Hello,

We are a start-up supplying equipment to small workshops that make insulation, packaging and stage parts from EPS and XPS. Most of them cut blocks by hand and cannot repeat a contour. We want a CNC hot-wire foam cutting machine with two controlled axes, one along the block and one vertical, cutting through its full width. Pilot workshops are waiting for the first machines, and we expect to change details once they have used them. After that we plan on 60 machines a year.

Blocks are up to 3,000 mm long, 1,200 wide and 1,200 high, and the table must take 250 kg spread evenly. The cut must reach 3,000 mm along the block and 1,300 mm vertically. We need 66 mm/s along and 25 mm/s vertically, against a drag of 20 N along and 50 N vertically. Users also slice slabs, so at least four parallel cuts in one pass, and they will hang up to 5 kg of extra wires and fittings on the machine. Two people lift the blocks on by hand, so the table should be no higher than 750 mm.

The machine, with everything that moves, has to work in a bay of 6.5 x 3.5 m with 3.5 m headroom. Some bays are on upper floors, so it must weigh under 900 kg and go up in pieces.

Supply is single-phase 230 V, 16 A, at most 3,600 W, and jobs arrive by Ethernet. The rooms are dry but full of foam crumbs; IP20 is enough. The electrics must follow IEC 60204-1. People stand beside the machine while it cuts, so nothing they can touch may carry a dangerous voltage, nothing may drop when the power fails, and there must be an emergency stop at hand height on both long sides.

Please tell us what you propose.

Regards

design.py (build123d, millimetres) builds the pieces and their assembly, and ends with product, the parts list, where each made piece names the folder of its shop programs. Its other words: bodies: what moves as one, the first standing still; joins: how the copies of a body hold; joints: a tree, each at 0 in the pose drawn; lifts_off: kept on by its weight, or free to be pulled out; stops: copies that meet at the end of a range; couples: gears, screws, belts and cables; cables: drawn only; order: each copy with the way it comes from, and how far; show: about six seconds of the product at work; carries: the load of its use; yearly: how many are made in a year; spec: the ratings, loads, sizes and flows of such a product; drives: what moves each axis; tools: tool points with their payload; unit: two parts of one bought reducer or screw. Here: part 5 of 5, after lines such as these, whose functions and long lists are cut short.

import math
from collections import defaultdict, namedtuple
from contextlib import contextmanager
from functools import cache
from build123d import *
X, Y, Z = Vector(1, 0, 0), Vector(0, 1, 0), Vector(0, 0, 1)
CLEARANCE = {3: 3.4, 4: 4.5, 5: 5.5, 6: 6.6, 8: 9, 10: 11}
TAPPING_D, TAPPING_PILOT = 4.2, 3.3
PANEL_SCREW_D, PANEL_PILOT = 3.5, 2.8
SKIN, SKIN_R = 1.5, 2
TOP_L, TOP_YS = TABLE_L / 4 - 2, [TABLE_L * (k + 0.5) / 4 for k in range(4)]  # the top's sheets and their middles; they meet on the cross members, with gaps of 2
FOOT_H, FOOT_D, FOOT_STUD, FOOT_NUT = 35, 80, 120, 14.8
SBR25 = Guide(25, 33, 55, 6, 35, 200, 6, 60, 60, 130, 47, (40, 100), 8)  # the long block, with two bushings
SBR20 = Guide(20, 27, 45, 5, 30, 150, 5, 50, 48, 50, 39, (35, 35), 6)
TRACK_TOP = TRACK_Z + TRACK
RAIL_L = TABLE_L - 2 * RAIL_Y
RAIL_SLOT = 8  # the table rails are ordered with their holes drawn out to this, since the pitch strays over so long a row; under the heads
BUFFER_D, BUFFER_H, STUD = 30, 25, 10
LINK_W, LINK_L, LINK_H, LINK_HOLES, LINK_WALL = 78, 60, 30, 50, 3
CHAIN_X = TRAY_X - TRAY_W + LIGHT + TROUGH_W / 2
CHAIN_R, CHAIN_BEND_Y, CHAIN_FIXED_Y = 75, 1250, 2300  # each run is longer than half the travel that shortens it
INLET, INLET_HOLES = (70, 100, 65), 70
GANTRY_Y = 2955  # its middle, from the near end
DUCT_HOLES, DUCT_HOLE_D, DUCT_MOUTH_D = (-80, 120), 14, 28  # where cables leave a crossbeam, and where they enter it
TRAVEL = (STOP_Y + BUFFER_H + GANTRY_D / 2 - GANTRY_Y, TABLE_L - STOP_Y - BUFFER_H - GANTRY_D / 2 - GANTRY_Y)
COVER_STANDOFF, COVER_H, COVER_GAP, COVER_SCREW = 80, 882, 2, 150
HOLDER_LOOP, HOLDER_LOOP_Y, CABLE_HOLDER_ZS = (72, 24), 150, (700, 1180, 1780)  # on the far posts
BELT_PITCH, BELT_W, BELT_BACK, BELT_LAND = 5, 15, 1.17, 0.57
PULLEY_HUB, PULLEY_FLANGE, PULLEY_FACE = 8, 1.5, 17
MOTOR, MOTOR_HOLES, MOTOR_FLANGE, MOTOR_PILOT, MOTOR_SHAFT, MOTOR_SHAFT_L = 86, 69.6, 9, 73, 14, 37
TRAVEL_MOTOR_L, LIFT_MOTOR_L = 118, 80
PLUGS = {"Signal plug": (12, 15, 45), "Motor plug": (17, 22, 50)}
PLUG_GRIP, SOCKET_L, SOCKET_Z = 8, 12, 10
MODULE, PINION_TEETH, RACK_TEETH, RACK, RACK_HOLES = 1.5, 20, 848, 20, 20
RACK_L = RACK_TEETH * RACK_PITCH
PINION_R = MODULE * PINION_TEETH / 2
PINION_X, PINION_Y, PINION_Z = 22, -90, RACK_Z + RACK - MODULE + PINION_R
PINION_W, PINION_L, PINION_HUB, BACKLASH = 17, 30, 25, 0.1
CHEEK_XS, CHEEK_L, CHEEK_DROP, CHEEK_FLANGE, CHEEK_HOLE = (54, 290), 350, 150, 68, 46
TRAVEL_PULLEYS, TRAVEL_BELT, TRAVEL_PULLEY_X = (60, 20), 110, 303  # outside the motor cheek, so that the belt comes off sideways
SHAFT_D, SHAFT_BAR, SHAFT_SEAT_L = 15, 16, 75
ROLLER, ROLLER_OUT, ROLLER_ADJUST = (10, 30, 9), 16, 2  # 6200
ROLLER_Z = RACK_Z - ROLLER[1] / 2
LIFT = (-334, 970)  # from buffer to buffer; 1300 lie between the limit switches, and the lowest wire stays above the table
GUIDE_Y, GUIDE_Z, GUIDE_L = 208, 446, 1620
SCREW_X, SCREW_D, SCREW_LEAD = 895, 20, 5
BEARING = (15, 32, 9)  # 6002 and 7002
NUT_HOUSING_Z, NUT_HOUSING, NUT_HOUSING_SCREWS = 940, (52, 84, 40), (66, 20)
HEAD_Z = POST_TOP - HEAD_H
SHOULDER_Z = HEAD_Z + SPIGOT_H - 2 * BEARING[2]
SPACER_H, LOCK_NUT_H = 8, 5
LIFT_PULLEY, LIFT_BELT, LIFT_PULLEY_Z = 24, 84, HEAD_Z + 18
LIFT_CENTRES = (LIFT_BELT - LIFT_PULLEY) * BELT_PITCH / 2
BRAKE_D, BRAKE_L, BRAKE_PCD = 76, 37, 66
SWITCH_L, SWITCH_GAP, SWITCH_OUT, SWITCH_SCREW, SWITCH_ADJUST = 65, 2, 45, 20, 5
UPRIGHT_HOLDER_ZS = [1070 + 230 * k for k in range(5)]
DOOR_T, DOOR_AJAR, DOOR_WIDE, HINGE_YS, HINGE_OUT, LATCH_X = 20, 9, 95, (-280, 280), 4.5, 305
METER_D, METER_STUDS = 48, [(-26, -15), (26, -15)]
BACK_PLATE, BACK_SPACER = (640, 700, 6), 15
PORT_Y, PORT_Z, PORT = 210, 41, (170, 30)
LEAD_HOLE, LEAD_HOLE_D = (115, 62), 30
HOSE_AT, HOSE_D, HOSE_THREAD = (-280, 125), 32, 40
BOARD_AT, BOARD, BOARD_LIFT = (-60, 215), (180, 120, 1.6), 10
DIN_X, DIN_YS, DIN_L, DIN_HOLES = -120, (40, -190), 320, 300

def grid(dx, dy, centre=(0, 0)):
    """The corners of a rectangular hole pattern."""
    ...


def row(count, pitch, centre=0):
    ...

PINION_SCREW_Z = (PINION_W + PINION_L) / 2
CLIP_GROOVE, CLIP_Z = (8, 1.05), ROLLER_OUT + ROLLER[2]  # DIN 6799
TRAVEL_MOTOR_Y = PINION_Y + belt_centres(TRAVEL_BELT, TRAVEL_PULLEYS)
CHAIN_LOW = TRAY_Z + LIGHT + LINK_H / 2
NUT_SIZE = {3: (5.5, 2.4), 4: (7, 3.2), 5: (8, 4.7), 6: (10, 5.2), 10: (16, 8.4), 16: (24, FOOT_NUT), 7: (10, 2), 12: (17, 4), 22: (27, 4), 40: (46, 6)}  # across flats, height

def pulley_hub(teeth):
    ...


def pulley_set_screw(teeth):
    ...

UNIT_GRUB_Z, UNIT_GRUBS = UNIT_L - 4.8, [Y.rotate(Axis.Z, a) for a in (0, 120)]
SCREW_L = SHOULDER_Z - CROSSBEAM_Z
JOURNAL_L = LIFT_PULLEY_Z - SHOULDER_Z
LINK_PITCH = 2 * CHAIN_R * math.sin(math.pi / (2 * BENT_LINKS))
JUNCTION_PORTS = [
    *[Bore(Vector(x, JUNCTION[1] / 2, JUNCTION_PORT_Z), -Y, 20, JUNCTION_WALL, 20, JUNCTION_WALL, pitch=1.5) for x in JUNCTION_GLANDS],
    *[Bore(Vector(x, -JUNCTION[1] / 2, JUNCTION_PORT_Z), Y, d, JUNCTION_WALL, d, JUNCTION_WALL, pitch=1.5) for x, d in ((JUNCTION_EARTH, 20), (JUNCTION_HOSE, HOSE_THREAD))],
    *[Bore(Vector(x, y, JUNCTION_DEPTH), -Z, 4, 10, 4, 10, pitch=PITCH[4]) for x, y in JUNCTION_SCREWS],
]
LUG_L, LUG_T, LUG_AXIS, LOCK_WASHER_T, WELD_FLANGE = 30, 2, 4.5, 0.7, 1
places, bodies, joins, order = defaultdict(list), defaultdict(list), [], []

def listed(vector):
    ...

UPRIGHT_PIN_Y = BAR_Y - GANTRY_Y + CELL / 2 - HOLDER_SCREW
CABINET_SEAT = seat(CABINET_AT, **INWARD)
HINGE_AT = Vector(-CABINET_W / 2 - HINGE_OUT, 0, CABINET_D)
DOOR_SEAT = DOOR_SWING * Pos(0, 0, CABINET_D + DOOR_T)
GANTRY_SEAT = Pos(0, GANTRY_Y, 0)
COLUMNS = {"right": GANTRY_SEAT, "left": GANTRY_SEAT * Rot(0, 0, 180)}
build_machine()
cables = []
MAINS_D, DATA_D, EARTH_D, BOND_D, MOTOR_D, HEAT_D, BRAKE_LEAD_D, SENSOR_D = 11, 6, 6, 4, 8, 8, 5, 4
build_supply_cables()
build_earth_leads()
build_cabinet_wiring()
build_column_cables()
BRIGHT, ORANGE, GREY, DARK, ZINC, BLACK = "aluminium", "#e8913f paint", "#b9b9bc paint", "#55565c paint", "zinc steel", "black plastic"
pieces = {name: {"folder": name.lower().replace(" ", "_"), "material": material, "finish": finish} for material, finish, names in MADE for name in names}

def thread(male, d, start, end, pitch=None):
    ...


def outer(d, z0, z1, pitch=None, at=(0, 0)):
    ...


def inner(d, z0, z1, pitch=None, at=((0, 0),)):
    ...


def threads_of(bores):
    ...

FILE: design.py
def buy(piece, what, material="steel", finish=ZINC, grams=None, threads=None, **more):
    pieces[piece] = {"bought": what, "material": material, "finish": finish, **({"grams": grams} if grams else {}), **({"threads": threads} if threads else {}), **more}


for name in ("Column cover", "Ported cover", "Stop cover"):
    pieces[name]["inside"] = DARK

STANDARDS = {"Cap": "ISO4762", "Button": "ISO7380", "Sunk": "ISO10642", "Hex": "ISO4017", "Set": "ISO4026"}
for name in places:
    kind, _, size = name.partition(" screw M")
    if kind in STANDARDS:
        pieces[name] = {"bought": f"{STANDARDS[kind]} M{size}"}
for kind, standard, sizes in (("Nut", "ISO4032", (3, 6, 16)), ("Insert nut", "ISO10511", (4, 5, 10)), ("Washer", "ISO7089", (6, 8, 10))):
    pieces.update({f"{kind} M{m}": {"bought": f"{standard} M{m}"} for m in sizes})
for piece, d in (("Tapping screw", TAPPING_D), ("Panel screw", PANEL_SCREW_D)):
    pieces[piece] = {"bought": f"TAPPING {d}x9.5"}
for m, pitch in ((7, 0.75), (12, 1), (22, 1), (40, 1.5)):
    buy(f"Nut M{m}x{pitch}", f"panel nut M{m} x {pitch}", "brass", "nickel", threads=inner(m, 0, NUT_SIZE[m][1], pitch))
for m in (6, 8):
    buy(f"Slot nut M{m}", f"slide-in T-slot nut, slot 8, M{m}", threads=inner(m, 1.2, -6.4))
for size, length in ((3, 10), (4, 20), (5, 20)):
    buy(f"Key {size}x{length}", f"parallel key DIN 6885 A {size} x {size} x {length}", finish="steel")
for w in (80, 160):
    buy(f"End cap 40x{w}", f"end cap with ribbed pegs, for slotted profile 40 x {w}", "PA6", BLACK)
buy("Corner bracket", "die-cast corner bracket for slotted profile, 70 x 70 x 30", "aluminium", BRIGHT)
buy("Foot stud", f"swivel levelling foot M16 x {FOOT_STUD}, pad {FOOT_D}", threads=outer(16, FOOT_H, FOOT_H + FOOT_STUD))
buy("Foot pad", f"swivel levelling foot M16 x {FOOT_STUD}, pad {FOOT_D}", "PA6", BLACK)
buy("Buffer", f"rubber buffer {BUFFER_D} x {BUFFER_H} on a steel plate, stud M8", "rubber", "black rubber", 32, outer(8, 0, -STUD))
buy("Cover stand-off", f"hexagon stand-off M6 x {COVER_STANDOFF}, male and female", threads=outer(6, 0, -STUD) + inner(6, COVER_STANDOFF, COVER_STANDOFF - 13.2))
buy("Board stand-off", f"hexagon stand-off M3 x {BOARD_LIFT}, male and female", "brass", "nickel", threads=outer(3, 0, -6) + inner(3, BOARD_LIFT, BOARD_LIFT - 6.6))
buy("Cabinet stand-off", f"hexagon stand-off M8 x {BACK_SPACER}, male and female", threads=outer(8, 0, -12) + inner(8, BACK_SPACER, BACK_SPACER - 11.5))
buy("Hot wire", "nickel-chromium 80/20 resistance wire 0.6, 3.9 ohm a metre", "stainless steel", "steel", flexible=True)

# The cabinet puts 2 kN on the far left block; its two bushings share that, and last 1600 km
for piece, guide, length, rail_grams, bushing_grams, kind in (("Travel", SBR25, RAIL_L, 5.3, 900, "LUU blocks, two to each, self-aligning, 3.8 kN"), ("Lift", SBR20, GUIDE_L, 3.5, 200, "UU blocks, 0.86 kN")):
    slots = f" holes slotted {CLEARANCE[guide.m]} x {RAIL_SLOT} to order," if guide is SBR25 else ""
    what = f"supported round rail SBR{guide.d} x {length}, hardened,{slots} with open linear ball bushings in SBR{guide.d}{kind}"
    buy(f"{piece} rail", what, finish="steel", grams=round(rail_grams * length))
    buy(f"{piece} bushing", what, "aluminium", BRIGHT, bushing_grams, inner(guide.block_m, guide.top, guide.top - 13, at=grid(*guide.pattern)))
buy("Rack", f"gear rack module {MODULE}, {RACK} x {RACK}, two lengths of {RACK_L / 2:.0f} that butt, C45, hardened teeth, straightened and drilled", finish="steel")
what = f"spur gear module {MODULE}, {PINION_TEETH} teeth, C45, hardened teeth, with hub, bore {SHAFT_D} with keyway"
buy("Pinion", what, finish="blackened steel", threads=[thread(False, 5, (0, PINION_HUB / 2, PINION_SCREW_Z), (0, SHAFT_D / 2, PINION_SCREW_Z))])
pieces["Roller clip"] = {"bought": f"DIN6799 {CLIP_GROOVE[0]}"}


def socket_thread(plug_name, y, z):
    """Of a socket that stands out along +y from that place."""
    return [thread(True, PLUGS[plug_name][0], (0, y + SOCKET_L, z), (0, y + 1, z), 1)]


for piece, what in (("Signal plug", "4 poles, 60 V 4 A"), ("Motor plug", "4 poles and earth, 250 V 14 A")):
    buy(piece, f"keyed, screened circular cable plug M{PLUGS[piece][0]}, {what}", "PA6", BLACK, threads=inner(PLUGS[piece][0], 0, PLUG_GRIP, 1))
for piece, length, torque, grams in (("Travel motor", TRAVEL_MOTOR_L, 8.5, 3800), ("Lift motor", LIFT_MOTOR_L, 4.5, 2400)):
    what = f"stepper motor NEMA 34 x {length}, {torque} N m, 6 A, keyed shaft 14, with socket"
    buy(piece, what, finish="black paint", grams=grams - 200, threads=socket_thread("Motor plug", MOTOR / 2, SOCKET_Z - length))
    buy(f"{piece} shaft", what, finish="steel")
for piece, teeth, bore in (("Pinion pulley", 60, SHAFT_D), ("Travel motor pulley", 20, MOTOR_SHAFT), ("Screw pulley", LIFT_PULLEY, 12), ("Lift motor pulley", LIFT_PULLEY, MOTOR_SHAFT)):
    buy(piece, f"timing pulley HTD 5M, {teeth} teeth, {'two flanges' if 'motor' in piece else 'one flange'}, bore {bore} with keyway", "aluminium", BRIGHT, threads=[thread(False, pulley_set_screw(teeth)[0], (0, pulley_hub(teeth) / 2, PULLEY_HUB / 2), (0, bore / 2, PULLEY_HUB / 2))])

for piece, teeth in (("Travel belt", TRAVEL_BELT), ("Lift belt", LIFT_BELT)):
    buy(piece, f"timing belt HTD {teeth * BELT_PITCH}-5M-{BELT_W}", "rubber", "black rubber")
buy("Bearing unit housing", "oval flange ball bearing unit UCFL202", "cast iron", "#3c5a48 paint", 380)
buy("Bearing unit ring", "oval flange ball bearing unit UCFL202", finish="steel", grams=110, threads=[thread(False, 6, Z * UNIT_GRUB_Z + way * 14.1, Z * UNIT_GRUB_Z + way * (SHAFT_D / 2)) for way in UNIT_GRUBS])
what = f"ball screw {SCREW_D} x {SCREW_LEAD} x {SCREW_L}, rolled, with flanged nut and machined ends"
buy("Ball screw", what, finish="blackened steel", threads=outer(BEARING[0], SCREW_L + JOURNAL_L, SCREW_L + 2 * BEARING[2] + SPACER_H - 2, 1))
buy("Ball nut", what, finish="steel", grams=338)
for ring in ("inner", "outer"):
    pieces[f"Foot bearing {ring} ring"] = {"bought": "BEARING 6002"}
    pieces[f"Roller {ring} ring"] = {"bought": "BEARING 6200"}
    buy(f"Thrust bearing {ring} ring", "angular contact ball bearing 7002, 15 x 32 x 9", finish="steel")
buy("Bearing lock nut", "bearing lock nut KM2, M15 x 1, set with thread-locking compound", finish="steel", threads=inner(BEARING[0], 0, LOCK_NUT_H, 1))
what = "spring-applied brake 2 N m, 24 V 15 W, bore 10, with socket"
buy("Brake body", what, grams=760, threads=socket_thread("Signal plug", BRAKE_D / 2, BRAKE_L - SOCKET_Z))
buy("Brake rotor", what, finish="steel", grams=60)
# A travel switch must see its steel flag and not the aluminium beam under it; a lift switch must see the aluminium carriage
for piece, reach in (("Travel switch", "4 mm on steel"), ("Lift switch", "4 mm on every metal")):
    buy(piece, f"inductive proximity switch M12, {reach}, PNP, normally closed, 24 V, with socket", "brass", "nickel", 30, outer(12, 0, SWITCH_L, 1))

buy("Energy chain", f"energy chain {LINK_W} x {LINK_H} outside, bend radius {CHAIN_R}, 52 links of {LINK_PITCH:.0f}", "PA6", BLACK)
buy("Chain end link", "end link of an energy chain, 78 x 30 outside, with a comb for cable ties", "PA6", BLACK)
buy("Mains inlet", "surface-mounted connector: mains 230 V 32 A with earth, and Ethernet", "PA6", "grey plastic", 260, inner(5, 0, 12, at=[(0, y) for y in row(2, INLET_HOLES)]))
what = "all-insulated polycarbonate terminal box 200 x 174 x 70 with nine terminals, IP 65"
buy("Junction box", what, "PC V0", "#c4c6d4 plastic", threads=threads_of(JUNCTION_PORTS))
buy("Junction lid", what, "PC V0", "#c4c6d4 plastic")
buy("Junction terminals", what, "PA6", "grey plastic", 110)
buy("Cable gland", "cable gland M20 x 1.5", "PA6", BLACK, threads=outer(20, 0, -8, 1.5))
buy("Hose elbow", "conduit elbow M40 x 1.5", "PA6", BLACK, threads=outer(HOSE_THREAD, 0, -10, 1.5))
buy("Conduit clip", f"snap-in clip for corrugated conduit {HOSE_D}, for M6", "PA6", BLACK)
buy("Port grommet", f"rubber edge grommet for a slot {PORT[0]} x {PORT[1]}", "rubber", "black rubber")
buy("Lead grommet", f"rubber grommet for a hole of {LEAD_HOLE_D}", "rubber", "black rubber")
buy("Heating lug", "crimped ring terminal M6, 16 mm2, laid in contact paste", "copper", "tin")
buy("Earth lug", "crimped earth ring terminal M6, 6 mm2", "copper", "tin")
buy("Earth lock washer", "serrated lock washer DIN 6798 A 6.4")
for piece, hole in (("Cable bush", DUCT_HOLE_D), ("Duct bush", DUCT_MOUTH_D)):
    buy(piece, f"barbed push-in cable bush for a hole of {hole}", "PA6", BLACK)
buy("Cable clip", f"P-clip {HEAT_D}, for M6", "PA6", BLACK)
buy("Cable holder", f"cable bundle holder for slotted profile, loop {HOLDER_LOOP[0]} x {HOLDER_LOOP[1]}, for M6", "PA6", BLACK)
for piece in ("Hinge pin leaf", "Hinge socket leaf"):
    buy(piece, "weld-on lift-off hinge 50", finish=GREY)
for piece in ("Latch body", "Latch spindle", "Latch tongue"):
    buy(piece, "quarter-turn cabinet latch M22 for a square key, with spring friction", "zinc", "chrome", threads=outer(22, 0, -18, 1) if piece == "Latch body" else None)
buy("Earth stud", "weld stud M6 x 12", threads=outer(6, WELD_FLANGE, 12))
for piece, what, finish in (("Emergency stop", "emergency stop button 22, mushroom 40, 2 NC", "#c0281e plastic"), ("Start button", "push button 22, 1 NO, 24 V", "#2f7d3a plastic"), ("Heat button", "latching push button 22, 1 NO, 24 V", BLACK)):
    buy(piece, what, "PA6", finish, 60, outer(22, 0, -20, 1))
for piece, what in (("Voltmeter", "panel voltmeter 0 to 100 V AC"), ("Ammeter", "panel ammeter 0 to 50 A AC, 5 A input")):
    buy(piece, what, "ABS", "#8d93a3 plastic", 90, [t for at in METER_STUDS for t in outer(3, 0, -10, at=at)])
buy("Potentiometer", "potentiometer 10 k, shaft 6", grams=12, threads=outer(7, -SKIN, 5, 0.75))
buy("Knob", "push-on control knob 28, for a shaft of 6", "ABS", BLACK)
buy("Main switch", "main switch 230 V 32 A, two poles, with screwed-on handle", "PA6", BLACK, 140, outer(22, -SKIN, 7, 1))
buy("Main switch handle", "main switch 230 V 32 A, two poles, with screwed-on handle", "PA6", "#c0281e plastic")
buy("Stepper driver", "stepper driver 24 to 80 V, 6 A, 8.4 A peak, step and direction", "aluminium", "black paint", 510)
buy("Motion controller", "Ethernet motion controller, 3 axes, 5 V 0.5 A", "aluminium", BRIGHT, 180)
buy("Heat regulator", "thyristor power regulator 230 V 40 A on a heat sink, with enable input, soft start and current limit", "aluminium", BRIGHT, 620)
buy("Heating transformer", "toroidal isolating transformer 3 kVA, 230 V to 70 V with taps at 24 and 48 V, with thermal cut-out, on a foot plate", "copper", "black paint", 21000)
for piece, what, grams in (("Motor supply", "48 V 10 A 480 W", 1500), ("Control supply", "24 V 5 A 120 W", 600)):
    buy(piece, f"enclosed power supply 230 V to {what}, fused, with DIN rail clip", "aluminium", BRIGHT, grams)
buy("Current transformer", "current transformer 50 A to 5 A, wound primary, with DIN rail clip", "PA6", "grey plastic", 300)
buy("DIN rail", f"DIN rail 35 x 7.5 x {DIN_L}")
buy("Breaker", "circuit breaker 230 V C16, two poles, with DIN rail clip", "PA6", "white plastic", 220)
buy("Contactor", "contactor 230 V 25 A, coil 24 V, with DIN rail clip", "PA6", "grey plastic", 370)
buy("Safety relay", "emergency stop relay 24 V, two channels, with DIN rail clip", "PA6", "yellow plastic", 190)
buy("Terminal block", "row of twelve terminals 16 mm2 with DIN rail clip, with four for earth, a 40 A fuse and two of 1 A", "PA6", "grey plastic", 240)
buy("Fan frame", "fan 120 x 25, 24 V 3.8 W", "PBT-GF30", BLACK, 110)
buy("Fan rotor", "fan 120 x 25, 24 V 3.8 W", "PBT-GF30", BLACK, 60)
buy("Fan filter", "filter guard for a fan of 120, with mat and snap-off cover", "ABS", BLACK, 40)


def hinge(name, on, place, point, axis, **more):
    plane = Plane(place)
    return {"name": name, "type": "hinge", "on": on, "moves": name, "at": listed(plane.from_local_coords(Vector(point))), "axis": listed(plane.from_local_coords(axis) - plane.origin), **more}


product = {
    "name": "CNC hot-wire foam cutting machine",
    "yearly": 60,
    "pieces": pieces,
    "bodies": {"table": [], **{name: members for name, members in bodies.items() if name != "table"}},
    "joins": joins,
    "joints": [
        {"name": "travel", "type": "slide", "on": "table", "moves": "gantry", "at": [0, GANTRY_Y, TRACK_TOP + SBR25.axis], "axis": [0, 1, 0], "range": list(TRAVEL)},
        {"name": "lift", "type": "slide", "on": "gantry", "moves": "carriages", "at": [0, GANTRY_Y, NUT_HOUSING_Z], "axis": [0, 0, 1], "range": list(LIFT)},
        {"name": "chain bend", "type": "slide", "on": "table", "moves": "chain bend", "at": [CHAIN_X, CHAIN_BEND_Y + CHAIN_R, CHAIN_LOW], "axis": [0, 1, 0], "range": [end / 2 for end in TRAVEL], "lifts_off": True},
        hinge("roller", "gantry", GANTRY_SEAT, (CHEEK_XS[0] - ROLLER_OUT - ROLLER[2] / 2, PINION_Y, ROLLER_Z), X),  # it idles
        hinge("pinion", "gantry", GANTRY_SEAT, (PINION_X, PINION_Y, PINION_Z), X),
        hinge("travel rotor", "gantry", GANTRY_SEAT, (TRAVEL_PULLEY_X, TRAVEL_MOTOR_Y, PINION_Z), X),
        *[hinge(f"{side} screw", "gantry", place, (SCREW_X, 0, SHOULDER_Z), Z) for side, place in COLUMNS.items()],
        *[hinge(f"{side} rotor", "gantry", place, (SCREW_X + LIFT_CENTRES, 0, HEAD_Z), Z) for side, place in COLUMNS.items()],
        hinge("door", "gantry", CABINET_SEAT, HINGE_AT, -Y, range=[-DOOR_AJAR, DOOR_WIDE - DOOR_AJAR], lifts_off=True, holds_by="hand"),
        hinge("latch", "door", CABINET_SEAT * DOOR_SEAT, (LATCH_X, 0, 0), Z, holds_by=["Latch spindle-1", "Latch body-1"]),  # stops inside it allow a quarter turn only
    ],
    "stops": [
        {"joint": "travel", "at": TRAVEL[0], "between": ["Crossbeam-1", "Buffer-1"]},
        {"joint": "travel", "at": TRAVEL[1], "between": ["Crossbeam-2", "Buffer-3"]},
        {"joint": "lift", "at": LIFT[0], "between": ["Carriage plate-1", "Buffer-5"]},
        {"joint": "lift", "at": LIFT[1], "between": ["Carriage plate-1", "Buffer-7"]},
        {"joint": "door", "at": -DOOR_AJAR, "between": ["Cabinet door-1", "Cabinet shell-1"]},
        {"joint": "door", "at": DOOR_WIDE - DOOR_AJAR, "between": ["Cabinet door-1", "Door stop-1"]},
    ],
    "couples": [
        {"follows": "pinion", "drive": "travel", "ratio": -180 / (math.pi * PINION_R), "between": ["Pinion-1", "Rack-1"]},
        {"follows": "chain bend", "drive": "travel", "ratio": 0.5, "cable": True},  # the upper run draws it along
        {"follows": "travel rotor", "drive": "pinion", "between": ["Travel motor pulley-1", "Pinion pulley-1"], "belt": "Travel belt-1"},
        *[{"follows": f"{side} screw", "drive": "lift", "ratio": -360 / SCREW_LEAD, "between": [f"Ball screw-{k}", f"Ball nut-{k}"], "unit": True} for k, side in enumerate(COLUMNS, 1)],
        *[{"follows": f"{side} rotor", "drive": f"{side} screw", "between": [f"Lift motor pulley-{k}", f"Screw pulley-{k}"], "belt": f"Lift belt-{k}"} for k, side in enumerate(COLUMNS, 1)],
    ],
    # Travel: the belt's 4.1 N m (peak: the motor's 8.5) x 3 x 0.9 on a pitch radius of 15.
    # Lift: a third of 4.5 N m (peak: all of it) x 0.85 on a lead of 5, on each of two screws; one motor is named for both
    "drives": [
        {"joint": "travel", "by": ["Travel motor-1", "Travel motor shaft-1"], "rated": 740, "peak": 1500, "speed": 66},
        {"joint": "lift", "by": ["Lift motor-1", "Lift motor shaft-1"], "rated": 3200, "peak": 9600, "speed": 25, "brake": True},
    ],
    "tools": [{"on": "Upright bar-2", "at": [0, GANTRY_Y + UPRIGHT_PIN_Y, UPRIGHT_HOLDER_ZS[0]], "payload_kg": 5}],
    "carries": [{"on": [f"Table top-{k + 1}" for k in range(len(TOP_YS))], "newtons": 2500}],
    "cables": cables,
    "order": order,
    "show": [
        {"move": {"travel": 1200, "lift": -330}, "seconds": 1.2},
        {"move": {"travel": 600, "lift": -40}, "seconds": 0.8},
        {"move": {"travel": 0, "lift": -330}, "seconds": 0.8},
        {"move": {"travel": -600, "lift": -40}, "seconds": 0.8},
        {"move": {"travel": -1200, "lift": -330}, "seconds": 0.8},
        {"move": {"lift": 700}, "seconds": 1},
        {"move": {"travel": 0, "lift": 0}, "seconds": 1.2},
    ],
    "spec": {
        "grams": 675000,
        "volts": 230, "watts": 3600, "ip": 20,
        "work": [
            {"drive": "travel", "by": "motor", "out": "travel", "travel": 3000, "newtons": 20, "rated": 740},
            {"drive": "lift", "by": "motor", "out": "lift", "travel": 1300, "newtons": 50, "rated": 3200},
        ],
        "hot": {"Heating transformer-1": 70, **{f"Hot wire-{k + 1}": 300 for k in range(len(places["Hot wire"]))}},
    },
}
